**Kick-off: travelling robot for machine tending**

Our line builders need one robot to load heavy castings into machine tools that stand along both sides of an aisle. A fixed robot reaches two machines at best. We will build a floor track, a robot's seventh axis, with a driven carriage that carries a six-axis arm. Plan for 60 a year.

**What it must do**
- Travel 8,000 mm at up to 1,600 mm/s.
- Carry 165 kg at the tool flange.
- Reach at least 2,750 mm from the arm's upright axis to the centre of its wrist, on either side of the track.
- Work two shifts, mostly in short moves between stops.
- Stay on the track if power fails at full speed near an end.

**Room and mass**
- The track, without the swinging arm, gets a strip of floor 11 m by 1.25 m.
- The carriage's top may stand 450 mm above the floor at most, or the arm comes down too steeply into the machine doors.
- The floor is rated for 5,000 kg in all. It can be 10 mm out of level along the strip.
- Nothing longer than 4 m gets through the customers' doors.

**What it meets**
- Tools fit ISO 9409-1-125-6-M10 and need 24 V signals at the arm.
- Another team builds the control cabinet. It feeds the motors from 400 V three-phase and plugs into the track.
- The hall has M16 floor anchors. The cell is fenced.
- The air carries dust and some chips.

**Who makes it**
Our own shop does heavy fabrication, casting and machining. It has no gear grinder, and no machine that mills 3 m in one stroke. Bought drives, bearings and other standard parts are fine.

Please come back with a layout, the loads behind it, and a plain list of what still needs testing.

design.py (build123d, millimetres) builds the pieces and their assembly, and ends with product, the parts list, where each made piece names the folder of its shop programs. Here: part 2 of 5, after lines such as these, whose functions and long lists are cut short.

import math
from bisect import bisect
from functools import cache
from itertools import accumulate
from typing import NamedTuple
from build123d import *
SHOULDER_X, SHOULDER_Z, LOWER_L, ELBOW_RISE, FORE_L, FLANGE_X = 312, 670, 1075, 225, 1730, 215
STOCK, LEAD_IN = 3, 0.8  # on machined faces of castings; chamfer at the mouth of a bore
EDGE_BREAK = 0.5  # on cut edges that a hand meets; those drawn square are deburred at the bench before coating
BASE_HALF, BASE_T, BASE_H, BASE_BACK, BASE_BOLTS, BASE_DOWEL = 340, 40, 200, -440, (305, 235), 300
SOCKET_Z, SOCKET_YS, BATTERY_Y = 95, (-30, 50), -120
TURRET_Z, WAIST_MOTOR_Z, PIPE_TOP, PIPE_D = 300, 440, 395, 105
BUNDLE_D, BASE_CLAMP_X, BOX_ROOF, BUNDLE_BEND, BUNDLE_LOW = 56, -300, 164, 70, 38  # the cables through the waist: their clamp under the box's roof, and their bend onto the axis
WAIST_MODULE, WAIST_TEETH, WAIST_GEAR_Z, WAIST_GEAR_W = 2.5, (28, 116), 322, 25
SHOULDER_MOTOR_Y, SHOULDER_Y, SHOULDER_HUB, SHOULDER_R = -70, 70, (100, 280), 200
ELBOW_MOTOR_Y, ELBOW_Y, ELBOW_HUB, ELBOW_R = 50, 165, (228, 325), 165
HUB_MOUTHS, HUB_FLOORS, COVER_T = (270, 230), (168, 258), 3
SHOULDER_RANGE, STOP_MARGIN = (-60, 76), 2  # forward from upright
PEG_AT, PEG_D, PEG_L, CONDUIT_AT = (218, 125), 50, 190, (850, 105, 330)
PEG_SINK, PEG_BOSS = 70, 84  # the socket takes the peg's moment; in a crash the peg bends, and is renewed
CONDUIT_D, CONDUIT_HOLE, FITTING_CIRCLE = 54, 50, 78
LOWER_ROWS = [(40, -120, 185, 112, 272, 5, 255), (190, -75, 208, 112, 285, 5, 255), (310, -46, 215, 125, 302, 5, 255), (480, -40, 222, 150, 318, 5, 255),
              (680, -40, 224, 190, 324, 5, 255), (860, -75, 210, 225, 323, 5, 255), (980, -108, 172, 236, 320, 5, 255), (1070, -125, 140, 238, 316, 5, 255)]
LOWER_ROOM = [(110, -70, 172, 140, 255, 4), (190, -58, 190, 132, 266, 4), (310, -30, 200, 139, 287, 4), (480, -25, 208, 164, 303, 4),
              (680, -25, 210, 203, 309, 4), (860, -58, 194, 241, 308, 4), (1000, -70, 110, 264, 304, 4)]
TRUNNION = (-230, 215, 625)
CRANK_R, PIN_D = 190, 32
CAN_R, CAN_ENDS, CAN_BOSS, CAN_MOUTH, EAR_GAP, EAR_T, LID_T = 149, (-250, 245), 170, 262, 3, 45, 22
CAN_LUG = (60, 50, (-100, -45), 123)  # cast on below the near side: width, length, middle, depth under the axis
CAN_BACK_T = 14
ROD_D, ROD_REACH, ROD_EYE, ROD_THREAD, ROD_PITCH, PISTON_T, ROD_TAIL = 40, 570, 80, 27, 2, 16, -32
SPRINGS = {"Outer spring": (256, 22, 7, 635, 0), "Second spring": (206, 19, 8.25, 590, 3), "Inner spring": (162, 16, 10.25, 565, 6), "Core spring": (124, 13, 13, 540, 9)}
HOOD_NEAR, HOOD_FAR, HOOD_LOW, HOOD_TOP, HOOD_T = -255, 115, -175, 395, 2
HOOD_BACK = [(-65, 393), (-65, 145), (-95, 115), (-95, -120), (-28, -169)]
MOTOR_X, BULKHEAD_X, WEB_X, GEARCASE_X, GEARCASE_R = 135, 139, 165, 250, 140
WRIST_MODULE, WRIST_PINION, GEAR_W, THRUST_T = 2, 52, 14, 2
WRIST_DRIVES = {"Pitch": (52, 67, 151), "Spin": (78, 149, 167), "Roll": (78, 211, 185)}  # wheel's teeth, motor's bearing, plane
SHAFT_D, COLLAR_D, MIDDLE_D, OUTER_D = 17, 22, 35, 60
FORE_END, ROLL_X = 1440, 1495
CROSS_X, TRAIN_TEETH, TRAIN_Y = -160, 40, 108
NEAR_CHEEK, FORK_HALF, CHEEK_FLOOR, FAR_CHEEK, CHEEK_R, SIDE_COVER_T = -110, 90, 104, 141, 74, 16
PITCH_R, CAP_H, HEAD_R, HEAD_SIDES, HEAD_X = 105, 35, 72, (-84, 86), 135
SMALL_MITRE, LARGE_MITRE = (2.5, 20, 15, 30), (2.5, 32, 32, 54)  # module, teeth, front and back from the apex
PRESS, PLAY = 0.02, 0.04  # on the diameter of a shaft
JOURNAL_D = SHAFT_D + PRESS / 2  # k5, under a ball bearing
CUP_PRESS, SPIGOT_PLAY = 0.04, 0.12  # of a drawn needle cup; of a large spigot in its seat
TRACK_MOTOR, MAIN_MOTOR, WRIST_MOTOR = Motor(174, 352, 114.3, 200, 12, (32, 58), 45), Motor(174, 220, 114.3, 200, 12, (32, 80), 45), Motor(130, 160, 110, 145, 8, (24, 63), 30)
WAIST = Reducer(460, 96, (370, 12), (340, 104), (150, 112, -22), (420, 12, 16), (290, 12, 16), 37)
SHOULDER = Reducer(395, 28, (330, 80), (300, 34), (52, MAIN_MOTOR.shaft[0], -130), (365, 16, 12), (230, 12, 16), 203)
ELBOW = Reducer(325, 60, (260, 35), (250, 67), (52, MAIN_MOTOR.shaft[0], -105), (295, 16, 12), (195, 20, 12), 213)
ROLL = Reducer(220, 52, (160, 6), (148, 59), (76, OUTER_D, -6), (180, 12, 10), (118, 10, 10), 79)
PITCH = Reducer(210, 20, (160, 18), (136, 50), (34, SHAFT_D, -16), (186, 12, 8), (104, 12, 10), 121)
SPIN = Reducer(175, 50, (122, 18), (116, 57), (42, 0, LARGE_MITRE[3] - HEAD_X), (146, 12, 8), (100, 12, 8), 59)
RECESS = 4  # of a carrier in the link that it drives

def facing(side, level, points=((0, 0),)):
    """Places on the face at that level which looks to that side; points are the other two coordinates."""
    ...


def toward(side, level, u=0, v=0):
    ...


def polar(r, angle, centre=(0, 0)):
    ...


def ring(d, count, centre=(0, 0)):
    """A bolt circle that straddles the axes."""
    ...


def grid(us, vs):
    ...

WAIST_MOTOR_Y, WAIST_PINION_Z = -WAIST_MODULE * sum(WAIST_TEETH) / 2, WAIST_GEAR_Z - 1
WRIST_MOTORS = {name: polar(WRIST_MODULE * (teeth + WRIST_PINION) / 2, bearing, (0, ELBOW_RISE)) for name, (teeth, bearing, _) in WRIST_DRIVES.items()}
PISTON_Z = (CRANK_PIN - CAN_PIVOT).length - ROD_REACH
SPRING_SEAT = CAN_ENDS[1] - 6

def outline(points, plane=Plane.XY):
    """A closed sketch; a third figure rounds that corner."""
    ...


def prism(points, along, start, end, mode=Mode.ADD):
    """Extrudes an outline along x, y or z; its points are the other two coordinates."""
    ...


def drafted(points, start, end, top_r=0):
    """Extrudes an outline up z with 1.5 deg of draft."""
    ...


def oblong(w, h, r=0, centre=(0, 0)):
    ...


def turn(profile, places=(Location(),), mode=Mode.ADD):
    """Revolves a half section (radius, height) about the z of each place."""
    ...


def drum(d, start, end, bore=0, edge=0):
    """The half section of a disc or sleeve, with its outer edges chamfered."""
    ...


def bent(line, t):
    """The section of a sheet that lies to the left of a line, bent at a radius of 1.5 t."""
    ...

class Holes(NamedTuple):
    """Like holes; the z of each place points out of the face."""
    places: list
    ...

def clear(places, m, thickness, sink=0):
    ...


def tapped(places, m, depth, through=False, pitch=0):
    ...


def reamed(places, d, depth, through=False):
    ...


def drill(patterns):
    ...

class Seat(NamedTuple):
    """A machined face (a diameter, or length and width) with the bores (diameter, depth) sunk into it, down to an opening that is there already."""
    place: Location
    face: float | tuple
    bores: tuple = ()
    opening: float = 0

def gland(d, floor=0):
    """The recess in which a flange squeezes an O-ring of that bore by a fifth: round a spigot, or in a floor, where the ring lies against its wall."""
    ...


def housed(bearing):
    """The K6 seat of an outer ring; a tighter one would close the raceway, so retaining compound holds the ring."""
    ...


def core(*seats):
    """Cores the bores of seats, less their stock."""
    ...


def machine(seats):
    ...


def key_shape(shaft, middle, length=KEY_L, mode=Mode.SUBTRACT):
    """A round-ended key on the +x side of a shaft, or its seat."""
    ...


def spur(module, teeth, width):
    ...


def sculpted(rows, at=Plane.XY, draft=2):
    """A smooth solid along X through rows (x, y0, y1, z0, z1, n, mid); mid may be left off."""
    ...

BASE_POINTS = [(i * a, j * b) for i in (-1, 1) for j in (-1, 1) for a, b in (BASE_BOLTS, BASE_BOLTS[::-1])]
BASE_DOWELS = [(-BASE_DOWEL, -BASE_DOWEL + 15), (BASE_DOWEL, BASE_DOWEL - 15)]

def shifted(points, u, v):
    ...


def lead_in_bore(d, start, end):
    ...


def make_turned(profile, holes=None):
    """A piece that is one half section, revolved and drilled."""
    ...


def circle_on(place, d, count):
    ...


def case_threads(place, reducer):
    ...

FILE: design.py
def motor_threads(place, motor):
    return tapped(circle_on(place, motor.circle, 4), motor.screw, 2 * motor.screw)


def grease_ports(places, wall):
    """An inlet for a nipple and an outlet for a plug"""
    return tapped(places, 8, wall, True, 1)


BASE_CEILING, WAIST_RING, CARRIER_RING, PITCH_RING = 170, 160, 84, 50
PLATE_POINTS = grid((-170, 0, 170), (SOCKET_Z - 65, SOCKET_Z + 65))
BASE_SEATS = {"sole": Seat(toward("-z", 0, (BASE_BACK + BASE_HALF) / 2, 0), (BASE_HALF - BASE_BACK + 30, 2 * BASE_HALF + 40), opening=580),
              "reducer": Seat(toward("+z", BASE_H), 490, ((WAIST.carrier[0], RECESS), gland(WAIST_RING, RECESS), (PIPE_D, BASE_H - BASE_CEILING + 8)), PIPE_D - 6),
              "ceiling": Seat(toward("-z", BASE_CEILING), 330, (gland(PIPE_D),), PIPE_D - 6)}
BASE_HOLES = {"bolts": clear(facing("+z", BASE_T, BASE_POINTS), 20, BASE_T, 2), "dowels": reamed(facing("-z", 0, BASE_DOWELS), 16, 22),
              "carrier": clear(circle_on(BASE_SEATS["ceiling"].place, *WAIST.carrier_screws[:2]), 16, BASE_H - RECESS - BASE_CEILING),
              "box": tapped(facing("+z", 196, grid([-380], (-120, 120))) + facing("+z", 176, [(32, -290)]), 8, 32, True),  # earth and cable clamps
              "bundle": tapped(facing("-z", BOX_ROOF, [(BASE_CLAMP_X, 0)]), 8, 14),
              "pipe": tapped(circle_on(BASE_SEATS["ceiling"].place, 130, 4), 6, 12), "plate": tapped(facing("-x", BASE_BACK, PLATE_POINTS), 6, 16, True)}


@cache
def base_skin():
    with BuildPart() as base:
        drafted(oblong(2 * BASE_HALF, 2 * BASE_HALF, 60), -STOCK, BASE_T, 3)
        turn([(0, 10), (326, 10), (325, BASE_T + 6), (238, 172, 60), (236, BASE_H + STOCK), (0, BASE_H + STOCK)])
        prism([(-202, -STOCK), (202, -STOCK), (197, 196, 14), (-197, 196, 14)], "x", BASE_BACK, -120)  # connector box
        drafted(oblong(240, 196, 20, (32, -247)), -STOCK, 176, 12)  # pad for the optional waist stop
    return base.part


@cache
def base_casting():
    with BuildPart() as base:
        add(base_skin())
        turn([(0, -9), (304, -9), (304, BASE_T), (217, BASE_CEILING - STOCK, 20), (0, BASE_CEILING - STOCK)], mode=Mode.SUBTRACT)
        prism([(-182, -9), (182, -9), (180, BOX_ROOF, 10), (-180, BOX_ROOF, 10)], "x", BASE_BACK + 16, -100, Mode.SUBTRACT)
        prism([(-326, -9), (-150, -9), (-150, 158), (-320, 158, 10)], "x", -66, 131, Mode.SUBTRACT)
        prism(oblong(310, 100, 15, (0, SOCKET_Z)), "x", BASE_BACK - 1, BASE_BACK + 20, Mode.SUBTRACT)
        core(BASE_SEATS["reducer"])
    return base.part


def rim(part, seat):
    """The outline of a seat's machined face."""
    faces = [f for f in part.faces().filter_by(Plane(seat.place)) if abs(Plane(seat.place).to_local_coords(f.center()).Z) < 0.001]
    return min(faces, key=lambda f: (f.center() - seat.place.position).length).outer_wire()


def machined(casting, seats, holes, broken=()):
    with BuildPart() as piece:
        add(casting)
        machine(seats)
        for name in broken:
            chamfer(rim(piece.part, seats[name]).edges(), EDGE_BREAK)
        drill(holes)
    return piece.part


def make_base():
    return machined(base_casting(), BASE_SEATS, BASE_HOLES, ["reducer"])  # the mill breaks the sole's edge too


SOCKET_SCREWS = grid([0], (-42, 42))
CONNECTOR_T = 6
CONNECTOR_HOLES = {"sockets": tapped(facing("-x", -CONNECTOR_T, [p for y in (*SOCKET_YS, BATTERY_Y) for p in shifted(SOCKET_SCREWS, y, SOCKET_Z)]), 5, CONNECTOR_T, True)}
CONNECTOR_CUTS = {"screws": clear(facing("-x", -CONNECTOR_T, PLATE_POINTS), 6, CONNECTOR_T)}


def make_connector_plate():
    with BuildPart() as plate:
        prism(oblong(364, 154, 8, (0, SOCKET_Z)), "x", -CONNECTOR_T, 0)
        for y in (*SOCKET_YS, BATTERY_Y):
            prism(oblong(44, 66, 4, (y, SOCKET_Z)), "x", -CONNECTOR_T, 0, Mode.SUBTRACT)
        drill(CONNECTOR_HOLES | CONNECTOR_CUTS)
    return plate.part


CABLE_PIPE = [(48, -8), (73, -8), (73, 0), ((PIPE_D - SPIGOT_PLAY) / 2, 0), ((PIPE_D - SPIGOT_PLAY) / 2, 228), (51, 231), (48, 231), (46, 229), (46, -6)]
PIPE_HOLES = {"screws": clear(circle_on(toward("-z", -8), 130, 4), 6, 8)}


def make_cable_pipe():
    return make_turned(CABLE_PIPE, PIPE_HOLES)


CENTRE_BORE = 118
CENTRE_GEAR_HOLES = {"screws": clear(circle_on(toward("+z", WAIST_GEAR_W), 135, 8), 6, WAIST_GEAR_W, 7)}


def make_centre_gear():
    with BuildPart() as gear:
        spur(WAIST_MODULE, WAIST_TEETH[1], WAIST_GEAR_W)
        lead_in_bore(CENTRE_BORE, 0, WAIST_GEAR_W)
        drill(CENTRE_GEAR_HOLES)
    return gear.part


PIN_FLANGE, PIN_CIRCLE = (64, 8), 48
GEAR_CEILING, TURRET_RIM = 355, (486, 17)
EARS = [toward(side, TRUNNION[1] + way * (CAN_BOSS + EAR_GAP + EAR_T), TRUNNION[0], TRUNNION[2]) for side, way in (("-y", -1), ("+y", 1))]
TURRET_SEATS = {"waist": Seat(toward("-z", TURRET_Z), 510, (gland(WAIST.spigot[0]), (WAIST.spigot[0], WAIST.spigot[1] + 2)), 312),
                "waist motor": Seat(toward("+z", WAIST_MOTOR_Z, 0, WAIST_MOTOR_Y), (192, 196), (gland(MAIN_MOTOR.pilot), (MAIN_MOTOR.pilot, 8)), 96),
                "seal": Seat(toward("-z", GEAR_CEILING), 0, ((130, 12),), 112),
                "shoulder": Seat(toward("+y", SHOULDER_Y, SHOULDER_X, SHOULDER_Z), 424, (gland(SHOULDER.spigot[0]), (SHOULDER.spigot[0], 20)), SHOULDER.spigot[0] - 6),
                "shoulder motor": Seat(toward("-y", SHOULDER_MOTOR_Y, SHOULDER_X, SHOULDER_Z), 276, (gland(MAIN_MOTOR.pilot), (MAIN_MOTOR.pilot, 8)), 96),
                "near ear": Seat(EARS[0], 84, ((PIN_D, EAR_T + 1),)), "far ear": Seat(EARS[1], 100, ((PIN_D, EAR_T + 1),))}
PEG_BEARING, PEG_HALF = math.degrees(math.atan2(*PEG_AT)), math.degrees(math.asin(PEG_D / 2 / math.hypot(*PEG_AT)))
SHOULDER_STOPS = [(PEG_BEARING - end + way * (STOP_MARGIN + PEG_HALF), way) for end, way in zip(SHOULDER_RANGE, (1, -1))]
CRADLE_Z, CRADLE_T, CLAMP_AT = 322, 50, (70, 195, 400)
HARNESS_X, HARNESS_Y, HARNESS_ZS = -148, TRUNNION[1] - CAN_BOSS - EAR_GAP - 95, (565, 635, 705)  # the holes in the harness post's near face
TURRET_HOLES = {"waist": case_threads(TURRET_SEATS["waist"].place, WAIST), "waist motor": motor_threads(TURRET_SEATS["waist motor"].place, MAIN_MOTOR),
                "shoulder": case_threads(TURRET_SEATS["shoulder"].place, SHOULDER), "shoulder motor": motor_threads(TURRET_SEATS["shoulder motor"].place, MAIN_MOTOR),
                "cradle drains": Holes(facing("-z", CRADLE_Z, [(-175, 375), (-110, 270), (-215, 300), (-220, 190)]), "drill", 6.6, CRADLE_T), "side lug": tapped(facing("-z", 326, [(-72, -322), (-85, -292)]), 8, 50, True),
                "harness post": tapped(facing("-y", HARNESS_Y, grid([HARNESS_X], HARNESS_ZS)), 8, 70, True),
                "stop blocks": tapped(facing("-y", 0, [polar(230, face + way * 7, (SHOULDER_X, SHOULDER_Z)) for face, way in SHOULDER_STOPS]), 8, 60, True),  # for optional blocks that narrow the range
                "grease": grease_ports(facing("+z", 385, [(-125, -90), (55, 135)]), 18), "clamp": tapped([Pos(CLAMP_AT)], 8, 14),
                "reducer grease": grease_ports(facing("-y", SHOULDER_MOTOR_Y, shifted(grid([0], (-105, 105)), SHOULDER_X, SHOULDER_Z)), 35),
                "accessories": tapped(facing("-x", TRUNNION[0] - 44, grid([TRUNNION[1]], (350, 390))), 10, 14),
                **{f"ear {k}": tapped(circle_on(ear, PIN_CIRCLE, 2), 6, 12) for k, ear in enumerate(EARS, 1)}}
UPRIGHT = Plane((0, 0, 0), x_dir=(0, 0, 1), z_dir=(0, 1, 0))
NECK_ROWS = [(325, 90, 222, -120, 110, 3), (385, 92, 290, -172, 100, 3.5), (440, 102, 352, -150, 68, 4), (500, 128, 425, -98, 64, 4), (555, 155, 462, -62, 60, 4), (620, 170, 462, -36, 56, 4)]
NECK_ROOM = [(388, 122, 256, -140, 220, 4), (440, 128, 318, -122, 220, 4), (500, 154, 392, -72, 220, 4), (545, 178, 425, -44, 220, 4)]


@cache
def turret_casting():
    x, y, z = TRUNNION
    near, far = y - CAN_BOSS - EAR_GAP, y + CAN_BOSS + EAR_GAP
    shoulder = toward("+y", 0, SHOULDER_X, SHOULDER_Z) * Rot(0, 0, 90)
    with BuildPart() as turret:
        turn([(0, TURRET_Z - STOCK), (246, TURRET_Z - STOCK), (244, 352, 14), (195, 385, 30), (0, 385)])
        add(sculpted(NECK_ROWS, UPRIGHT))
        add(sculpted(NECK_ROOM, UPRIGHT), mode=Mode.SUBTRACT)
        turn(drum(154, 380, PIPE_TOP))
        turn([(0, SHOULDER_MOTOR_Y - STOCK), (120, SHOULDER_MOTOR_Y - STOCK), (126, -58, 6), (160, -52, 12), (168, -34, 6), (SHOULDER_R - 2, -24, 14), (SHOULDER_R, SHOULDER_Y + STOCK), (0, SHOULDER_Y + STOCK)], [shoulder])
        prism(oblong(184, 186, 22, (0, WAIST_MOTOR_Y)), "z", 318, WAIST_MOTOR_Z + STOCK)
        prism([(-135, -190), (-100, -338, 12), (-45, -338, 12), (-20, -190)], "z", 326, 376)  # lug for the optional waist stop
        prism([(x - 40, near - 20), (-60, near - 20), (-20, 200), (x + 70, far + 20), (x - 40, far + 20)], "z", CRADLE_Z, CRADLE_Z + CRADLE_T)  # balancer cradle
        prism([(near - 20, CRADLE_Z), (far + 20, CRADLE_Z), (far + 20, 540), (285, 405, 80), (115, 405, 60), (near - 20, 480)], "x", x - 44, x - 18)
        for start in (near - 32, far):
            prism([(x - 50, CRADLE_Z), (x + 90, CRADLE_Z), (x + 42, z + 46, 40), (x - 46, z + 46, 40)], "y", start, start + 32)
        prism([(x + 48, 340), (x + 110, 340), (x + 100, 730, 12), (x + 52, 730, 12)], "y", near - 95, near - 25)  # harness post
        turn(drum(76, -20, STOCK), EARS)
        turn(drum(50, -40, 0), [Pos(CLAMP_AT)])
        for face, way in SHOULDER_STOPS:
            prism([polar(r, face + way * a, (SHOULDER_X, SHOULDER_Z)) for r, a in ((190, 0), (258, 0), (258, 6), (190, 30))], "y", 0, 60)
        turn([(0, 290), (156, 290), (156, 324), (186, 324, 6), (188, 346), (228, 346, 3), (190, 367, 10), (95, 367, 6), (88, GEAR_CEILING), (0, GEAR_CEILING)], mode=Mode.SUBTRACT)  # gear room
        prism(oblong(140, 140, 20, (0, WAIST_MOTOR_Y)), "z", 348, 404, Mode.SUBTRACT)
        turn(drum(112, 350, 410), mode=Mode.SUBTRACT)
        turn([(0, 310), (42, 310), (42, 352), (48, 358), (48, 450), (0, 450)], [Pos(0, WAIST_MOTOR_Y, 0)], Mode.SUBTRACT)
        turn([(0, -90), (48, -90), (48, -35), (135, -35, 10), (SHOULDER.spigot[0] / 2 - STOCK, -10, 10), (SHOULDER.spigot[0] / 2 - STOCK, 90), (0, 90)], [shoulder], Mode.SUBTRACT)
        core(*[TURRET_SEATS[name] for name in ("waist", "waist motor", "seal", "shoulder motor")])
    return turret.part


def make_turret():
    with BuildPart() as turret:
        add(turret_casting())
        turn(drum(2 * TURRET_RIM[0], TURRET_Z - STOCK, TURRET_Z + TURRET_RIM[1], TURRET_RIM[0]), mode=Mode.SUBTRACT)
        machine(TURRET_SEATS)
        drill(TURRET_HOLES)
    return turret.part


HARNESS_T, HARNESS_RIM, TOP_CLAMP_Z = 8, 18, sum(HARNESS_ZS[1:]) / 2
HARNESS_CUTS = {"screws": clear(facing("-y", HARNESS_Y - HARNESS_T, grid([HARNESS_X], HARNESS_ZS[1:])), 8, HARNESS_T)}
HARNESS_HOLES = {"clamp": tapped(facing("+y", HARNESS_Y, [(0, TOP_CLAMP_Z)]), 8, HARNESS_T, True)}


def make_harness_bracket():
    """Reaches from the harness post to the waist axis, and holds the upper clamp there, high above the cable pipe"""
    root, tip, rim = HARNESS_X - HARNESS_RIM, TOP_CLAMP_Z, HARNESS_RIM
    low, high = HARNESS_ZS[1] - rim, HARNESS_ZS[2] + rim
    with BuildPart() as bracket:
        prism([(root, low, 8), (HARNESS_X + rim, low), (rim, tip - rim, 8), (rim, tip + rim, 8), (HARNESS_X + rim, high), (root, high, 8)], "y", HARNESS_Y - HARNESS_T, HARNESS_Y)
        drill(HARNESS_HOLES | HARNESS_CUTS)
    return bracket.part


# ---------------------------------------------------------------- arm: lower arm and balancer
HUBS = {"shoulder": (0, SHOULDER_R, SHOULDER_HUB, HUB_FLOORS[0], HUB_MOUTHS[0], SHOULDER), "elbow": (LOWER_L, ELBOW_R, ELBOW_HUB, HUB_FLOORS[1], HUB_MOUTHS[1], ELBOW)}
CRANK_PIN_L, EYE_SLOT, ACCESSORY_POINTS = 105, ROD_D + 6, grid((330, 550, 770), (30, 150))
LOWER_SEATS = {"crank": Seat(toward("+z", SHOULDER_HUB[1], 0, -CRANK_R), 90, ((PIN_D, CRANK_PIN_L + 2),)), "peg": Seat(toward("-z", SHOULDER_HUB[0], *PEG_AT), PEG_BOSS + 10, ((PEG_D, PEG_SINK),)),
               "conduit": Seat(toward("+z", CONDUIT_AT[2], *CONDUIT_AT[:2]), 110, ((CONDUIT_HOLE, 30),))}
LOWER_HOLES = {"crank": tapped(circle_on(LOWER_SEATS["crank"].place * Rot(0, 0, 90), PIN_CIRCLE, 2), 6, 12), "peg": tapped([LOWER_SEATS["peg"].place * Pos(0, 0, -PEG_SINK)], 16, 24),
               "conduit": tapped(circle_on(LOWER_SEATS["conduit"].place, FITTING_CIRCLE, 4), 5, 10), "vents": Holes(facing("-z", 110, [(245, 35), (310, 65), (680, 115)]), "drill", 20, 100),
               "outer accessories": Holes(facing("+z", 326, ACCESSORY_POINTS), "drill", 8.5, 55), "inner accessories": Holes(facing("-z", 125, ACCESSORY_POINTS), "drill", 8.5, 105)}
for hub, (x, _, (low, high), floor, mouth, reducer) in HUBS.items():
    LOWER_SEATS |= {f"{hub} carrier": Seat(toward("-z", low, x), reducer.carrier[0] + 50, ((reducer.carrier[0], RECESS), gland(CARRIER_RING, RECESS))),
                    f"{hub} cover": Seat(toward("+z", high, x), mouth + 44, opening=mouth), f"{hub} floor": Seat(toward("+z", floor, x), mouth - 4, opening=reducer.carrier_screws[0] - 44)}
    LOWER_HOLES |= {f"{hub} carrier": clear(circle_on(toward("+z", floor, x), *reducer.carrier_screws[:2]), reducer.carrier_screws[2], floor - low - RECESS),
                    f"{hub} cover": tapped(circle_on(toward("+z", high, x), mouth + 20, 4), 6, 11)}


@cache
def lower_arm_skin():
    parting = LOWER_ROWS[0][6]
    with BuildPart() as arm:
        add(sculpted(LOWER_ROWS))
        for x, r, (low, high), _, mouth, reducer in HUBS.values():
            inner, outer = reducer.carrier[0] / 2 + 20, mouth / 2 + 18
            turn([(0, low - STOCK), (inner, low - STOCK), (inner + 2, low + 2), (r - 0.03 * (parting - low), low + 2, 4), (r, parting), (r - 3, high - 2, 14), (outer + 2, high - 2), (outer, high + STOCK), (0, high + STOCK)], [Pos(x, 0, 0)])
        turn([(0, 160), (37, 160, 10), (40, parting), (39, SHOULDER_HUB[1] + STOCK), (0, SHOULDER_HUB[1] + STOCK)], [Pos(0, -CRANK_R, 0)])
        for seat, r in (("peg", PEG_BOSS / 2 - 2), ("conduit", 48)):
            turn([(0, STOCK), (r, STOCK), (r + 4, -55), (0, -55)], [LOWER_SEATS[seat].place])
    return arm.part


@cache
def lower_arm_room():
    """The core: through both hubs and the arm between them, with the slot for the balancer's rod end"""
    with BuildPart() as room:
        add(sculpted(LOWER_ROOM))
        for x, r, (low, high), floor, mouth, reducer in HUBS.values():
            land, web = reducer.carrier_screws[0] / 2 - 18, low + 26
            turn([(0, web), (land - 2, web), (land, floor + STOCK), (mouth / 2 - 5, floor + STOCK), (mouth / 2 - 3, web), (r - 20, web, 8), (r - 20, high - 20, 8), (mouth / 2, high - 20), (mouth / 2, high + 30), (0, high + 30)], [Pos(x, 0, 0)])
        turn(drum(72, 100, 300), [Pos(0, -CRANK_R, 0)], Mode.SUBTRACT)
        turn([(0, 0), (PEG_BOSS / 2, 0), (PEG_BOSS / 2, -PEG_SINK - 4), (24, -PEG_SINK - 22), (24, -PEG_L), (0, -PEG_L)], [LOWER_SEATS["peg"].place], Mode.SUBTRACT)  # the peg's boss ties both walls
        prism(oblong(310, EYE_SLOT, 6, (0, TRUNNION[1])), "y", -CRANK_R - 70, -CRANK_R + 55)
    return room.part


@cache
def lower_arm_casting():
    with BuildPart() as arm:
        add(lower_arm_skin())
        add(lower_arm_room(), mode=Mode.SUBTRACT)
    return arm.part


def make_lower_arm():
    return machined(lower_arm_casting(), LOWER_SEATS, LOWER_HOLES)


GROMMET_D = 60


def hub_cover_holes(hub):
    return {"screws": clear(circle_on(toward("+z", COVER_T), HUBS[hub][4] + 20, 4), 6, COVER_T)}


def make_hub_cover(hub):
    return make_turned(drum(HUBS[hub][4] + 40, 0, COVER_T, GROMMET_D if hub == "shoulder" else 0), hub_cover_holes(hub))


PEG_GRIP = 50
STOP_PEG = [*drum(PEG_D - PLAY, 0, PEG_L, 17.5, 2)[:-1], (13, PEG_L), (13, PEG_L - PEG_GRIP), (8.75, PEG_L - PEG_GRIP)]


def make_stop_peg():
    return make_turned(STOP_PEG)


def pin_profile(length):
    r, (flange, t) = (PIN_D - PLAY) / 2, PIN_FLANGE
    return [(0, -length), (r - 1, -length), (r, 2 - length), (r, 0), (flange / 2, 0), (flange / 2, t - 1), (flange / 2 - 1, t), (0, t)]


PIN_HOLES = {"screws": clear(circle_on(toward("+z", PIN_FLANGE[1]), PIN_CIRCLE, 2), 6, PIN_FLANGE[1])}
TRUNNION_BUSH = (36, 20)
TRUNNION_PIN_L = EAR_T + EAR_GAP + TRUNNION_BUSH[1]
# Grease passes through the pin to the floor of the can's bore, and out through the bush
TRUNNION_GREASE = {"way": Holes(facing("-z", -TRUNNION_PIN_L), "drill", 6, TRUNNION_PIN_L, False), "nipple": tapped(facing("+z", PIN_FLANGE[1]), 8, 10, pitch=1)}


def make_pin(length, grease=None):
    return make_turned(pin_profile(length), PIN_HOLES | (grease or {}))


LID_CIRCLE, CAN_COVER_POINTS = (278, 12), [polar(68, a) for a in (0, 180, 90, 270)]  # two take the cover's screws, and all four hold the can on the mill
CAN_SEATS = {"lid": Seat(toward("+z", CAN_ENDS[1]), 310, ((CAN_MOUTH, 36),), CAN_MOUTH - 6), "cover": Seat(toward("-z", CAN_ENDS[0]), 0),
             **{f"trunnion {side}": Seat(toward(side, way * CAN_BOSS), 90, ((TRUNNION_BUSH[0], TRUNNION_BUSH[1] + 0.5),)) for side, way in (("-x", -1), ("+x", 1))}}
CAN_HOLES = {"lid": tapped(circle_on(CAN_SEATS["lid"].place, *LID_CIRCLE), 8, 18), "cover": tapped(facing("-z", CAN_ENDS[0], CAN_COVER_POINTS), 6, CAN_BACK_T, True)}


@cache
def can_skin():
    back, front = CAN_ENDS
    with BuildPart() as can:
        turn([(0, back), (91, back), (93, back + 3), (CAN_R, back + 3, 50), (CAN_R, front + STOCK), (0, front + STOCK)])
        extrude(outline(oblong(*CAN_LUG[:2], 6, CAN_LUG[2]), Plane.XZ.offset(40)), CAN_LUG[3] - 40, dir=(0, -1, 0), taper=2)
        turn([(0, STOCK + 1), (38, STOCK), (44, -40), (0, -40)], [CAN_SEATS[f"trunnion {side}"].place for side in ("-x", "+x")])
    return can.part


@cache
def can_casting():
    back, front = CAN_ENDS
    with BuildPart() as can:
        add(can_skin())
        turn([(0, back - 9), (55, back - 9), (55, back + CAN_BACK_T), (CAN_R - 10, back + CAN_BACK_T, 35), (CAN_R - 10, front - 44), (CAN_MOUTH / 2 - STOCK, front - 28), (CAN_MOUTH / 2 - STOCK, front + 9), (0, front + 9)], mode=Mode.SUBTRACT)
    return can.part


def make_balancer_can():
    return machined(can_casting(), CAN_SEATS, CAN_HOLES)


CAN_COVER_HOLES = {"screws": clear(facing("+z", COVER_T, CAN_COVER_POINTS[:2]), 6, COVER_T)}


def make_balancer_cover():
    return make_turned(drum(180, 0, COVER_T), CAN_COVER_HOLES)


ROD_BUSH = (44, 40)
SPRING_STEPS = [*[(outside / 2 - wire - 2, z) for outside, wire, _, _, step in SPRINGS.values() for z in (step, step + 3)], (45, 16)]  # centre the springs
BALANCER_LID = [(ROD_BUSH[0] / 2, -22), *[(r, -6 - z) for r, z in SPRING_STEPS[::-1]], (CAN_MOUTH / 2 - 1, -6), ((CAN_MOUTH - 0.1) / 2, -5), ((CAN_MOUTH - 0.1) / 2, 0), (CAN_R - 2, 0),
                (CAN_R - 2, LID_T - 2), (CAN_R - 4, LID_T), (ROD_BUSH[0] / 2 + 1, LID_T), (ROD_BUSH[0] / 2, LID_T - 1)]
LID_HOLES = {"screws": clear(circle_on(toward("+z", LID_T), *LID_CIRCLE), 8, LID_T)}
PISTON = [(ROD_THREAD / 2, -PISTON_T), (110, -PISTON_T), (125, -9), (125, 0), *SPRING_STEPS, (ROD_THREAD / 2, 16)]
ROD_END_Z = ROD_REACH - ROD_EYE
BALANCER_ROD = [(0, ROD_TAIL), (11.5, ROD_TAIL), (13.5, ROD_TAIL + 2), (13.5, 11), (12, 11), (12, 16), (19, 16), ((ROD_D - PLAY) / 2, 18),
                ((ROD_D - PLAY) / 2, ROD_END_Z - 2), (19, ROD_END_Z), (12, ROD_END_Z), (12, ROD_END_Z + 5), (13.5, ROD_END_Z + 5), (13.5, ROD_END_Z + 32), (11.5, ROD_END_Z + 34), (0, ROD_END_Z + 34)]


def make_balancer_lid():
    return make_turned(BALANCER_LID, LID_HOLES)


def make_balancer_piston():
    return make_turned(PISTON)


def make_balancer_rod():
    return make_turned(BALANCER_ROD)

def spring_length(name):
    return SPRING_SEAT - PISTON_Z - 2 * SPRINGS[name][4]


def make_spring(name):
    outside, wire = SPRINGS[name][:2]
    return make_turned(drum(outside, 0, spring_length(name), outside - 2 * wire))


# ---------------------------------------------------------------- arm: elbow and forearm
FORE_SPIGOT, FORE_CIRCLE, FORE_FLANGE = 174, (245, 12), 24
SMALL_BEARING, TUBE_BEARING, HEAD_BEARING = (17, 35, 10), (OUTER_D, 72, 25), (100, 125, 13)  # 6003, NK 60/25, 6820
TUBE_SEAL, HEAD_SEAL = (*TUBE_BEARING[:2], 8), (*HEAD_BEARING[:2], 12)
GEAR_ROOM = (149, 203)
SIDE_WEB = (106, 130)
RIBS, RIB_T, RIB_TIP_Y = ((135, 50), (230, 70)), 20, -36  # under the hood they brace the bulkhead to the side web: height, foot on the web
HOOD_SCREW_X, HOOD_TOP_YS, HOOD_LOW_YS, HOOD_TAB_Y = 151, (-90, 80), (-80, 20), -120
FRONT_POINTS = [(-98, -150), (-98, -40), (-98, 60)]
CONDUIT_ON_ELBOW, TOOL_SOCKETS = (15, 25), [(-62, -25), (-62, 45)]
ELBOW_SEATS = {"reducer": Seat(toward("+y", ELBOW_Y), 346, (gland(ELBOW.spigot[0]), (ELBOW.spigot[0], 20)), ELBOW.spigot[0] - 6),
               "motor": Seat(toward("-y", ELBOW_MOTOR_Y), (190, 190), (gland(MAIN_MOTOR.pilot), (MAIN_MOTOR.pilot, 8)), 96),
               "forearm": Seat(toward("+x", GEARCASE_X, 0, ELBOW_RISE), 2 * GEARCASE_R + 10, (gland(FORE_SPIGOT), (FORE_SPIGOT, 10)), FORE_SPIGOT - 6),
               **{name: Seat(toward("-x", MOTOR_X, *at), (138, 138), (gland(WRIST_MOTOR.pilot), (WRIST_MOTOR.pilot, 18)), WRIST_MOTOR.pilot - 6) for name, at in WRIST_MOTORS.items()}}
ELBOW_HOLES = {"reducer": case_threads(ELBOW_SEATS["reducer"].place, ELBOW), "motor": motor_threads(ELBOW_SEATS["motor"].place, MAIN_MOTOR),
               "forearm": tapped(circle_on(ELBOW_SEATS["forearm"].place, *FORE_CIRCLE), 12, 25),
               "wrist motors": tapped([p for name in WRIST_MOTORS for p in circle_on(ELBOW_SEATS[name].place, WRIST_MOTOR.circle, 4)], 8, 20),
               "hood top": tapped(facing("+z", HOOD_TOP - HOOD_T, grid([HOOD_SCREW_X], HOOD_TOP_YS)), 6, 12),
               "hood bottom": tapped(facing("-z", HOOD_LOW + HOOD_T, grid([HOOD_SCREW_X], HOOD_LOW_YS)), 6, 12),
               "hood front": tapped(facing("-x", BULKHEAD_X, FRONT_POINTS), 6, 12),
               "conduit": tapped(facing("+x", WEB_X, ring(FITTING_CIRCLE, 4, CONDUIT_ON_ELBOW)), 5, 12),
               "cable ties": Holes(facing("+y", SIDE_WEB[1], [*grid((-38, 0, 38, 80, 115), [208]), (118, 165)]), "drill", 6.6, 24),
               "grease": grease_ports(facing("+x", 214, [polar(165, WRIST_DRIVES[name][1], (0, ELBOW_RISE)) for name in ("Roll", "Spin")]), 214 - GEAR_ROOM[1]),
               "reducer grease": grease_ports(facing("-y", 62, [(0, -103), (-103, 0)]), 40),
               "sockets": tapped(facing("+x", WEB_X, TOOL_SOCKETS), 25, WEB_X - BULKHEAD_X, True, 1.5)}


@cache
def elbow_casting():
    top, low, far = HOOD_TOP - HOOD_T, HOOD_LOW + HOOD_T, HOOD_FAR - HOOD_T - 1
    axis, line, motors = toward("+y", 0), toward("+x", 0, 0, ELBOW_RISE), facing("+x", 0, WRIST_MOTORS.values())
    with BuildPart() as housing:
        prism([(far, top, 12), (-150, top, 20), (-188, 362, 20), (-188, 84, 14), (-110, 84, 10), (-110, low, 12), (50, low, 30), (far, -70)], "x", BULKHEAD_X, WEB_X)
        turn([(0, 150), (GEARCASE_R + 3, 150), (GEARCASE_R, GEARCASE_X + STOCK), (0, GEARCASE_X + STOCK)], [line])
        turn([(0, 150), (70, 150), (68, 214, 16), (0, 214)], motors)
        turn([(0, 62), (118, 62, 10), (132, 110, 8), (ELBOW_R + 2, 112, 6), (ELBOW_R + 3, ELBOW_Y + STOCK), (0, ELBOW_Y + STOCK)], [axis])
        turn([(0, 94), (13, 94, 4), (15, 120), (0, 120)], circle_on(axis, *ELBOW.case_screws[:2]))
        prism([(-55, -140), (-45, -188, 6), (-5, -188, 6), (5, -140)], "y", 120, 158)  # lug for the optional elbow stop
        prism(oblong(180, 180, 24), "y", ELBOW_MOTOR_Y - STOCK, 90)
        prism([(60, -60), (150, -60), (150, 130), (60, 90)], "y", 82, 116)
        prism([(-58, 100), (-58, 228, 20), (30, 228), (70, 250), (244, 250), (244, 130, 40), (150, -20)], "y", *SIDE_WEB)
        for z, foot in RIBS:
            prism([(foot, SIDE_WEB[0]), (BULKHEAD_X, RIB_TIP_Y), (BULKHEAD_X, SIDE_WEB[0])], "z", z, z + RIB_T)
            roots = [e for e in housing.edges(Select.LAST).filter_by(Plane.XY) if e.center().X > BULKHEAD_X - 1 or math.isclose(e.center().Y, SIDE_WEB[0])]
            fillet(roots, 4)
        prism([(90, 250), (150, 250), (150, 280)], "y", HOOD_FAR + 3, SIDE_WEB[1])  # gusset from the web to the gear case, beside the hood
        for at in WRIST_MOTORS.values():
            prism(oblong(132, 132, 12, at), "x", MOTOR_X - STOCK, BULKHEAD_X)
        turn([(0, 30), (48, 30), (48, 85), (98, 85, 10), (ELBOW.spigot[0] / 2 - STOCK, 128), (ELBOW.spigot[0] / 2 - STOCK, 180), (0, 180)], [axis], Mode.SUBTRACT)
        turn([(0, GEAR_ROOM[0]), (FORE_SPIGOT / 2 - STOCK, GEAR_ROOM[0]), (108, 168, 8), (108, 224, 8), (FORE_SPIGOT / 2 - STOCK, 232), (FORE_SPIGOT / 2 - STOCK, 260), (0, 260)], [line], Mode.SUBTRACT)
        turn([(0, 120), (52, 120), (52, GEAR_ROOM[0]), (57, GEAR_ROOM[0]), (57, GEAR_ROOM[1]), (0, GEAR_ROOM[1])], motors, Mode.SUBTRACT)
        turn(drum(CONDUIT_HOLE + 2, BULKHEAD_X - 1, WEB_X + 1), facing("+x", 0, [CONDUIT_ON_ELBOW]), Mode.SUBTRACT)
    return housing.part


def make_elbow_housing():
    return machined(elbow_casting(), ELBOW_SEATS, ELBOW_HOLES)


HOOD_BEVEL, HOOD_INNER, HOOD_TIE_Z = 50, 44, -25
HOOD_LINE = [(HOOD_FAR, 256), (HOOD_FAR, HOOD_TOP), (HOOD_NEAR + HOOD_BEVEL, HOOD_TOP), (HOOD_NEAR, HOOD_TOP - HOOD_BEVEL), (HOOD_NEAR, HOOD_LOW), (HOOD_INNER, HOOD_LOW)]
HOOD_CUTS = {"top": clear(facing("+z", HOOD_TOP, grid([HOOD_SCREW_X], HOOD_TOP_YS)), 6, HOOD_T), "bottom": clear(facing("-z", HOOD_LOW, grid([HOOD_SCREW_X], HOOD_LOW_YS)), 6, HOOD_T),
             "cable ties": clear(facing("-y", HOOD_NEAR, grid((40, 110), [HOOD_TIE_Z])), 8, HOOD_T)}
BACK_CUTS = {"cable ties": clear(facing("-x", HOOD_BACK[2][0], grid((-25, -195), [HOOD_TIE_Z])) + facing("-x", HOOD_BACK[0][0], grid([80], (245, 270))), 8, HOOD_T)}


def hood_corner(gap):
    """The hood's bevelled corner, that far inside its outer face."""
    slide = gap * math.tan(math.pi / 8)
    return [(HOOD_NEAR + HOOD_BEVEL + slide, HOOD_TOP - gap, 4), (HOOD_NEAR + gap, HOOD_TOP - HOOD_BEVEL - slide, 4)]


def make_hood_wrap():
    with BuildPart() as wrap:
        prism(bent(HOOD_LINE, HOOD_T), "x", -100, BULKHEAD_X)
        prism([(-110, 400), (HOOD_BACK[0][0], 400), *HOOD_BACK[1:], (HOOD_BACK[-1][0], -180), (-110, -180)], "y", -300, 200, Mode.SUBTRACT)
        for z, (_, y) in ((HOOD_TOP - HOOD_T, HOOD_TOP_YS), (HOOD_LOW, HOOD_LOW_YS)):
            prism([(BULKHEAD_X, HOOD_TAB_Y), (WEB_X - 2, HOOD_TAB_Y + 12), (WEB_X - 2, y + 12), (BULKHEAD_X, y + 20)], "z", z, z + HOOD_T)
        drill(HOOD_CUTS)
    return wrap.part


def make_hood_back():
    near, far = HOOD_NEAR + HOOD_T, HOOD_FAR - HOOD_T
    with BuildPart() as back:
        prism(bent(HOOD_BACK, HOOD_T), "y", -300, 200)
        prism([(far, HOOD_TOP - HOOD_T, 4), *hood_corner(HOOD_T), (near, HOOD_LOW), (HOOD_INNER, HOOD_LOW), (HOOD_INNER, 152), (far, 256)], "x", -110, 0, Mode.INTERSECT)
        drill(BACK_CUTS)
    return back.part


FRONT_CUTS = {"screws": clear(facing("-x", BULKHEAD_X - HOOD_T, FRONT_POINTS), 6, HOOD_T)}


def make_hood_front():
    gap = HOOD_T + 0.5
    with BuildPart() as front:
        prism([(-140, HOOD_TOP - gap), *hood_corner(gap), (HOOD_NEAR + gap, HOOD_LOW + gap, 4), (-86, HOOD_LOW + gap), (-86, 88), (-181, 88), (-181, 362), (-140, 362)], "x", BULKHEAD_X - HOOD_T, BULKHEAD_X)
        drill(FRONT_CUTS)
    return front.part


FORE_BORE = TUBE_BEARING[1] - 2 * STOCK
FORE_SEATS = {"tail": Seat(toward("-z", GEARCASE_X - 8), FORE_SPIGOT + 20, ((housed(TUBE_BEARING)[0], TUBE_BEARING[2] + TUBE_SEAL[2]),), FORE_BORE),
              "nose": Seat(toward("+z", FORE_END), 226, ((ROLL.carrier[0], RECESS), gland(CARRIER_RING, RECESS), (TUBE_SEAL[1], RECESS + 2 + TUBE_SEAL[2])), FORE_BORE)}
FORE_SKIN = [(GEARCASE_R, GEARCASE_X + FORE_FLANGE, 4), (104, GEARCASE_X + FORE_FLANGE, 6), (92, 320, 150), (76, 430, 400), (74, 1325, 120), (108, 1415, 30), (108, FORE_END + STOCK)]
FLARE_START, FLARE_END = (Vector(0, -r, z) for r, z, _ in FORE_SKIN[-3:-1])
FORE_DRAIN = Location(Plane((FLARE_START + 2 * FLARE_END) / 3, z_dir=(FLARE_END - FLARE_START).rotate(Axis.X, 90)))  # square to the flare, into the lowest place inside
FORE_HOLES = {"flange": clear(circle_on(toward("-z", GEARCASE_X), *FORE_CIRCLE), 12, FORE_FLANGE),
              "carrier": tapped(circle_on(toward("+z", FORE_END - RECESS), *ROLL.carrier_screws[:2]), 10, 22), "drain": Holes([FORE_DRAIN], "drill", 12, 23)}
FORE_ROOM = [(FORE_BORE / 2, 1404), (80, 1400, 6), (64, 1330, 60), (66, 430, 300), (84, 292, 10), (FORE_BORE / 2, 282)]


@cache
def forearm_casting():
    tail = GEARCASE_X - 8 - STOCK
    with BuildPart() as forearm:
        turn([(FORE_BORE / 2, tail), (FORE_SPIGOT / 2 + STOCK, tail), (FORE_SPIGOT / 2 + STOCK, GEARCASE_X - STOCK, 2.5), (GEARCASE_R, GEARCASE_X - STOCK), *FORE_SKIN, (FORE_BORE / 2, FORE_END + STOCK), *FORE_ROOM])
    return forearm.part


def make_forearm():
    r = (FORE_SPIGOT - SPIGOT_PLAY) / 2
    with BuildPart() as forearm:
        add(forearm_casting())
        turn([(r - 4 - LEAD_IN, GEARCASE_X - 12), (150, GEARCASE_X - 12), (150, GEARCASE_X), (r, GEARCASE_X), (r, GEARCASE_X - 8 + LEAD_IN)], mode=Mode.SUBTRACT)  # spigot
        machine(FORE_SEATS)
        drill(FORE_HOLES)
    return forearm.part


APEX = FORE_L + CROSS_X
ROLL_KEY, INPUT_LIP = ROLL_X - 30, (38, 5)  # the lip of the roll reducer's input: bore, thickness
NEEDLES = {SHAFT_D: 23, MIDDLE_D: 47}  # HK 1712 and RNA 4906: shaft, outside
NEEDLE_W, LARGE_NEEDLE_W, TUBE_THRUST = 12, 17, (52, 4)
# Two sealed ball bearings between each pair of shafts keep them below their whirling speed. They are pressed against
# the inner shaft's thick middle, and their outer rings float in the tube, which is bought honed
STEADY_XS, STEADY_WS = (630, 1080), {SHAFT_D: 4, MIDDLE_D: 7}
# The roll reducer's input locates all three shafts, close to the mitre gears. At the elbow they float in a needle bearing, so the forearm is free to grow.
# Gears and needle bearings end flush with their shaft. Diameter, bore, start, end, keys
INPUT_FACE = ROLL_X - ROLL.sun[2]
DRIVE_SHAFTS = {name: (d, bore, WRIST_DRIVES[drive][2], end, (WRIST_DRIVES[drive][2] + GEAR_W / 2 + 1, key)) for name, drive, d, bore, end, key in (
    ("Centre shaft", "Pitch", SHAFT_D, 0, APEX - SMALL_MITRE[2], APEX - sum(SMALL_MITRE[2:]) / 2),
    ("Middle tube", "Spin", MIDDLE_D, NEEDLES[SHAFT_D], APEX - LARGE_MITRE[2], APEX - sum(LARGE_MITRE[2:]) / 2),
    ("Outer tube", "Roll", OUTER_D, NEEDLES[MIDDLE_D], INPUT_FACE - INPUT_LIP[1], ROLL_KEY))}
SHAFT_LANDS = {SHAFT_D: SMALL_MITRE[3] - SMALL_MITRE[2], MIDDLE_D: LARGE_MITRE[3] - LARGE_MITRE[2], OUTER_D: DRIVE_SHAFTS["Outer tube"][3] - FORE_END}  # at the wrist's end
MITRE_SPACER = drum(TUBE_THRUST[0], INPUT_FACE + TUBE_THRUST[1] - APEX, -LARGE_MITRE[3], MIDDLE_D + 0.2)  # its length sets the mesh of the mitre gears


def shaft_rounds(name):
    """Diameter, from, to. Only the lands under the gears are a press fit. Between them the shaft is h5: the needles run there, and the steadies pass."""
    d, _, start, end, _ = DRIVE_SHAFTS[name]
    sizes, steps = [d], []
    if d in STEADY_WS:
        (a, b), seat = STEADY_XS, STEADY_WS[d] + 2
        sizes, steps = [d, d + PRESS / 2, d + 0.8, d + PRESS / 2, d], [a - seat, a, b, b + seat]
    steps = [start, start + GEAR_W + 1, *steps, end - SHAFT_LANDS[d], end]
    return list(zip([d + PRESS, *sizes, d + PRESS], steps, steps[1:]))


def make_drive_shaft(name):
    d, bore, start, end, keys = DRIVE_SHAFTS[name]
    (r, _), *middle, _ = [(size / 2, z) for size, *ends in shaft_rounds(name) for z in ends]
    with BuildPart() as shaft:
        turn([(bore / 2, start), (r - 0.4, start), (r, start + 0.4), *middle, (r, end - 0.4), (r - 0.4, end), (bore / 2, end)])
        for z in keys:
            key_shape(d, z)
    return shaft.part


def make_mitre_spacer():
    return make_turned(MITRE_SPACER)


# ---------------------------------------------------------------- arm: wrist
FORK_BACK, FORK_FLANGE, NECK_R, MITRE_ROOM = ROLL_X - FORE_L, 30, 53, 90
CHEEK_POINTS = [*[polar(CHEEK_R - 8, a) for a in (-75, -25, 25, 75)], *[polar(CHEEK_R - 8, a, (CROSS_X, 0)) for a in (105, 155, 205, 255)], *grid([CROSS_X / 2], (8 - CHEEK_R, CHEEK_R - 8))]
FORK_BOLTS = [p for p in ring(*ROLL.case_screws[:2]) if abs(p[1]) > NECK_R]
FORK_SPOT = (18, 2)  # spot face under each head: diameter, depth
CROSS_SEAT = 20
TRUNNION_ROOM, TRUNNION_FLOOR, TRUNNION_TOP = 120, CHEEK_FLOOR - 4, TRAIN_Y - 1  # the bore for the wrist trunnion's flange, and that flange's two faces
TRUNNION_POINTS = [polar(55, 45 * k) for k in range(-3, 4)]  # its screws leave the idler's side free
FORK_SEATS = {"roll": Seat(toward("-x", FORK_BACK), 226, (gland(ROLL.spigot[0]), (ROLL.spigot[0], ROLL.spigot[1] + 1)), MITRE_ROOM),
              "pitch": Seat(toward("-y", NEAR_CHEEK), 2 * PITCH_R + 10, ((PITCH.spigot[0], -NEAR_CHEEK - FORK_HALF + 4),), PITCH.spigot[0] - 6),
              "cross shaft": Seat(toward("-y", NEAR_CHEEK, CROSS_X), 66, ((housed(SMALL_BEARING)[0], CROSS_SEAT),)),
              "cover": Seat(toward("+y", FAR_CHEEK, CROSS_X / 2), (2 * CHEEK_R - CROSS_X + 10, 2 * CHEEK_R + 10)),
              "trunnion flange": Seat(toward("+y", FAR_CHEEK), 0, ((TRUNNION_ROOM, FAR_CHEEK - TRUNNION_FLOOR),), HEAD_BEARING[0] - 6),
              "trunnion": Seat(toward("+y", TRUNNION_FLOOR), 0, ((HEAD_BEARING[0], TRUNNION_FLOOR - FORK_HALF + 4),), HEAD_BEARING[0] - 6),
              "idler": Seat(toward("+y", CHEEK_FLOOR, CROSS_X / 2), 40)}
FORK_HOLES = {"roll": clear(facing("+x", FORK_BACK + FORK_FLANGE, FORK_BOLTS), 10, FORK_FLANGE)._replace(head=FORK_SPOT),
              "pitch": tapped(circle_on(FORK_SEATS["pitch"].place, *PITCH.case_screws[:2]), 8, -NEAR_CHEEK - FORK_HALF, True),
              "cross shaft": Holes([FORK_SEATS["cross shaft"].place], "drill", 25, 31),
              "cover": tapped(facing("+y", FAR_CHEEK, CHEEK_POINTS[:-2]), 6, 14), "cover dowels": reamed(facing("+y", FAR_CHEEK, CHEEK_POINTS[-2:]), 6, 10),
              "trunnion": tapped([FORK_SEATS["trunnion"].place * Pos(p) for p in TRUNNION_POINTS], 5, TRUNNION_FLOOR - FORK_HALF, True),
              "idler": reamed([FORK_SEATS["idler"].place], SHAFT_D, CHEEK_FLOOR - FORK_HALF, True)}


def cheek(r, start, end, mode=Mode.ADD):
    with BuildSketch(Plane.XZ.offset(-start)) as slot:
        SlotCenterPoint((CROSS_X / 2, 0), (0, 0), 2 * r)
    extrude(slot.sketch, end - start, dir=(0, 1, 0), mode=mode)


@cache
def fork_casting():
    line, pitch, cross = toward("+x", 0), toward("+y", 0), toward("+y", 0, CROSS_X)
    front = FORK_BACK + FORK_FLANGE
    with BuildPart() as fork:
        turn([(0, FORK_BACK - STOCK), (104, FORK_BACK - STOCK), (103, front, 3), (72, front, 6), (50, CROSS_X - 8), (0, CROSS_X - 8)], [line])
        turn([(0, NEAR_CHEEK + 2), (NECK_R, NEAR_CHEEK + 2, 16), (NECK_R, FORK_HALF + 5), (0, FORK_HALF + 5)], [cross])
        prism([(CROSS_X - 36, 0), (CROSS_X - 20, -48, 25), (-50, -88), (-50, 88), (CROSS_X - 20, 48, 25)], "y", NEAR_CHEEK + 3, -FORK_HALF)
        prism([(0, -44), (0, 44), (-FORK_HALF, 44, 6), (-100, 18, 20), (-100, -18, 20), (-FORK_HALF, -44, 6)], "x", FORK_BACK, CROSS_X)  # saddle between flange and neck
        turn(drum(2 * PITCH_R, NEAR_CHEEK - STOCK, -FORK_HALF), [pitch])
        turn(drum(58, NEAR_CHEEK - STOCK, NEAR_CHEEK + 6), [cross])
        cheek(CHEEK_R, FORK_HALF, FAR_CHEEK + STOCK)
        cheek(CHEEK_R - 15, CHEEK_FLOOR - 2, FAR_CHEEK + 9, Mode.SUBTRACT)
        turn(drum(34, -8, STOCK), [FORK_SEATS["idler"].place])
        turn([(0, -80), (36, -80, 8), (38, -50), (MITRE_ROOM / 2, -45), (MITRE_ROOM / 2, 120), (0, 120)], [cross], Mode.SUBTRACT)
        turn(drum(MITRE_ROOM - 2, FORK_BACK - 9, CROSS_X - 12), [line], Mode.SUBTRACT)
        core(*[FORK_SEATS[name] for name in ("roll", "pitch", "trunnion")])
    return fork.part


def make_wrist_fork():
    return machined(fork_casting(), FORK_SEATS, FORK_HOLES, ("cover", "pitch", "cross shaft", "roll"))


SIDE_COVER_SEATS = {name: Seat(toward("-y", FAR_CHEEK, x), 0, (housed(SMALL_BEARING), (28, SMALL_BEARING[2] + 1))) for name, x in (("pitch shaft", 0), ("cross shaft", CROSS_X))} | {
    "idler": Seat(toward("-y", FAR_CHEEK, CROSS_X / 2), 0, ((SHAFT_D, 9),))}
SIDE_COVER_HOLES = {"screws": clear(facing("+y", FAR_CHEEK + SIDE_COVER_T, CHEEK_POINTS[:-2]), 6, SIDE_COVER_T, 6), "dowels": reamed(facing("-y", FAR_CHEEK, CHEEK_POINTS[-2:]), 6, SIDE_COVER_T, True),
                    "grease": grease_ports(facing("+y", FAR_CHEEK + SIDE_COVER_T, [(CROSS_X / 4, -40), (0.75 * CROSS_X, 40)]), SIDE_COVER_T)}


def make_wrist_cover():
    with BuildPart() as cover:
        cheek(CHEEK_R, FAR_CHEEK, FAR_CHEEK + SIDE_COVER_T)
        chamfer(cover.faces().filter_by(Axis.Y).edges(), EDGE_BREAK)
        machine(SIDE_COVER_SEATS)
        drill(SIDE_COVER_HOLES)
    return cover.part


CAP_GLAND = gland(PITCH.spigot[0])
PITCH_CAP = [(0, 24), (PITCH.spigot[0] / 2, 24), (PITCH.spigot[0] / 2, CAP_GLAND[1]), (CAP_GLAND[0] / 2, CAP_GLAND[1]), (CAP_GLAND[0] / 2, 0.5), (CAP_GLAND[0] / 2 + 0.5, 0), (PITCH_R, 0), (PITCH_R, CAP_H, 4), (0, CAP_H)]
CAP_POINTS = [polar(PITCH.case_screws[0] / 2, 90 * k) for k in range(4)]
CAP_HOLES = {"screws": clear(facing("+z", CAP_H, CAP_POINTS), 6, CAP_H, 7), "cable ties": tapped([Rot(0, 0, a) * toward("+x", PITCH_R, 0, 15) for a in (150, 195)], 6, 10)}


def make_pitch_cap():
    return make_turned(PITCH_CAP, CAP_HOLES)


HEAD_BEARING_Y, HEAD_ROOM = HEAD_SIDES[1] - HEAD_SEAL[2] - HEAD_BEARING[2], 116
HEAD_SEATS = {"carrier": Seat(toward("-y", HEAD_SIDES[0]), 162, ((PITCH.carrier[0], RECESS), gland(PITCH_RING, RECESS))),
              "bearing": Seat(toward("+y", HEAD_SIDES[1]), 162, ((housed(HEAD_BEARING)[0], HEAD_SIDES[1] - HEAD_BEARING_Y),), HEAD_ROOM),
              "spin": Seat(toward("+x", HEAD_X), 182, (gland(SPIN.spigot[0]), (SPIN.spigot[0], SPIN.spigot[1] + 2)), MITRE_ROOM - 2)}
HEAD_HOLES = {"carrier": tapped(circle_on(toward("-y", HEAD_SIDES[0] + RECESS), *PITCH.carrier_screws[:2]), 10, 20), "shaft": Holes([HEAD_SEATS["carrier"].place], "drill", 25, 38),
              "spin": tapped(circle_on(HEAD_SEATS["spin"].place, *SPIN.case_screws[:2]), 8, 16)}


@cache
def head_skin():
    near, far = HEAD_SIDES
    with BuildPart() as head:
        turn(drum(2 * HEAD_R + 5, near - STOCK, far + STOCK), [toward("+y", 0)])
        turn([(0, 0), (HEAD_R, 0), (HEAD_R, 102, 20), (86, 122, 8), (86, HEAD_X + STOCK), (0, HEAD_X + STOCK)], [toward("+x", 0)])
    return head.part


@cache
def head_casting():
    with BuildPart() as head:
        add(head_skin())
        turn([(0, -47), (HEAD_ROOM / 2, -47, 10), (HEAD_ROOM / 2, 100), (0, 100)], [toward("+y", 0)], Mode.SUBTRACT)
        turn([(0, 0), (44, 0), (44, 50), (56, 70, 10), (56, 100, 6), (MITRE_ROOM / 2 - 1, 106), (MITRE_ROOM / 2 - 1, 150), (0, 150)], [toward("+x", 0)], Mode.SUBTRACT)
        core(HEAD_SEATS["bearing"], HEAD_SEATS["spin"])
    return head.part


def make_wrist_head():
    return machined(head_casting(), HEAD_SEATS, HEAD_HOLES)


TRUNNION_R, TRUNNION_SEAT_R = (HEAD_BEARING[0] - PLAY) / 2, (HEAD_BEARING[0] + 4 * PRESS) / 2
WRIST_TRUNNION = [(43.5, HEAD_BEARING_Y - 3), (TRUNNION_R - 1, HEAD_BEARING_Y - 3), (TRUNNION_R, HEAD_BEARING_Y), (TRUNNION_R, FORK_HALF - 2), (TRUNNION_SEAT_R, FORK_HALF - 1), (TRUNNION_SEAT_R, TRUNNION_FLOOR),
                  (TRUNNION_ROOM / 2 - 0.5, TRUNNION_FLOOR), (TRUNNION_ROOM / 2 - 0.5, TRUNNION_TOP), (43.5, TRUNNION_TOP)]  # the press fit centres it, and the screws hold it
TRUNNION_HOLES = {"screws": clear(facing("+z", TRUNNION_TOP, TRUNNION_POINTS), 5, TRUNNION_TOP - TRUNNION_FLOOR)}


def make_wrist_trunnion():
    return make_turned(WRIST_TRUNNION, TRUNNION_HOLES)


OUTER_Y = TRAIN_Y + GEAR_W + THRUST_T
SHAFT_END = FAR_CHEEK + SMALL_BEARING[2]
# start, collar, keys
WRIST_SHAFTS = {"Cross shaft": (NEAR_CHEEK + CROSS_SEAT - SMALL_BEARING[2], (NEAR_CHEEK + CROSS_SEAT, SMALL_MITRE[2]), (sum(SMALL_MITRE[2:]) / 2, OUTER_Y + GEAR_W / 2)),
                "Pitch shaft": (-140, (-30, SMALL_MITRE[3]), (-125, OUTER_Y + GEAR_W / 2))}


def wrist_shaft_rounds(name):
    """Diameter, from, to, beyond the collar: the cross shaft's land for its mitre gear, the needles' h5 raceway, the train gear's land, the journal."""
    steps = [WRIST_SHAFTS[name][1][1], SMALL_MITRE[3], OUTER_Y, FAR_CHEEK - 1, SHAFT_END]
    return [(d, a, b) for d, a, b in zip((SHAFT_D + PRESS, SHAFT_D, SHAFT_D + PRESS, JOURNAL_D), steps, steps[1:]) if a < b]


def wrist_shaft_profile(name):
    start, (a, b), _ = WRIST_SHAFTS[name]
    r, journal = (SHAFT_D + PRESS) / 2, JOURNAL_D / 2
    foot = journal if a - start == SMALL_BEARING[2] else r
    *rounds, _ = [(d / 2, z) for d, *ends in wrist_shaft_rounds(name) for z in ends]
    return [(0, start), (foot - 0.5, start), (foot, start + 1), (foot, a), (COLLAR_D / 2, a), (COLLAR_D / 2, b), *rounds,
            (journal, SHAFT_END - 1), (journal - 0.5, SHAFT_END), (0, SHAFT_END)]


def make_wrist_shaft(name):
    with BuildPart() as shaft:
        turn(wrist_shaft_profile(name))
        for z in WRIST_SHAFTS[name][2]:
            key_shape(SHAFT_D, z)
    return shaft.part


SLEEVE = [(NEEDLES[SHAFT_D] / 2, LARGE_MITRE[2] - TRAIN_Y), (17, LARGE_MITRE[2] - TRAIN_Y), ((MIDDLE_D + PRESS) / 2, LARGE_MITRE[2] - TRAIN_Y + 1), ((MIDDLE_D + PRESS) / 2, LARGE_MITRE[3] - TRAIN_Y),
          (21, LARGE_MITRE[3] - TRAIN_Y), (21, 0), (NEEDLES[SHAFT_D] / 2, 0)]
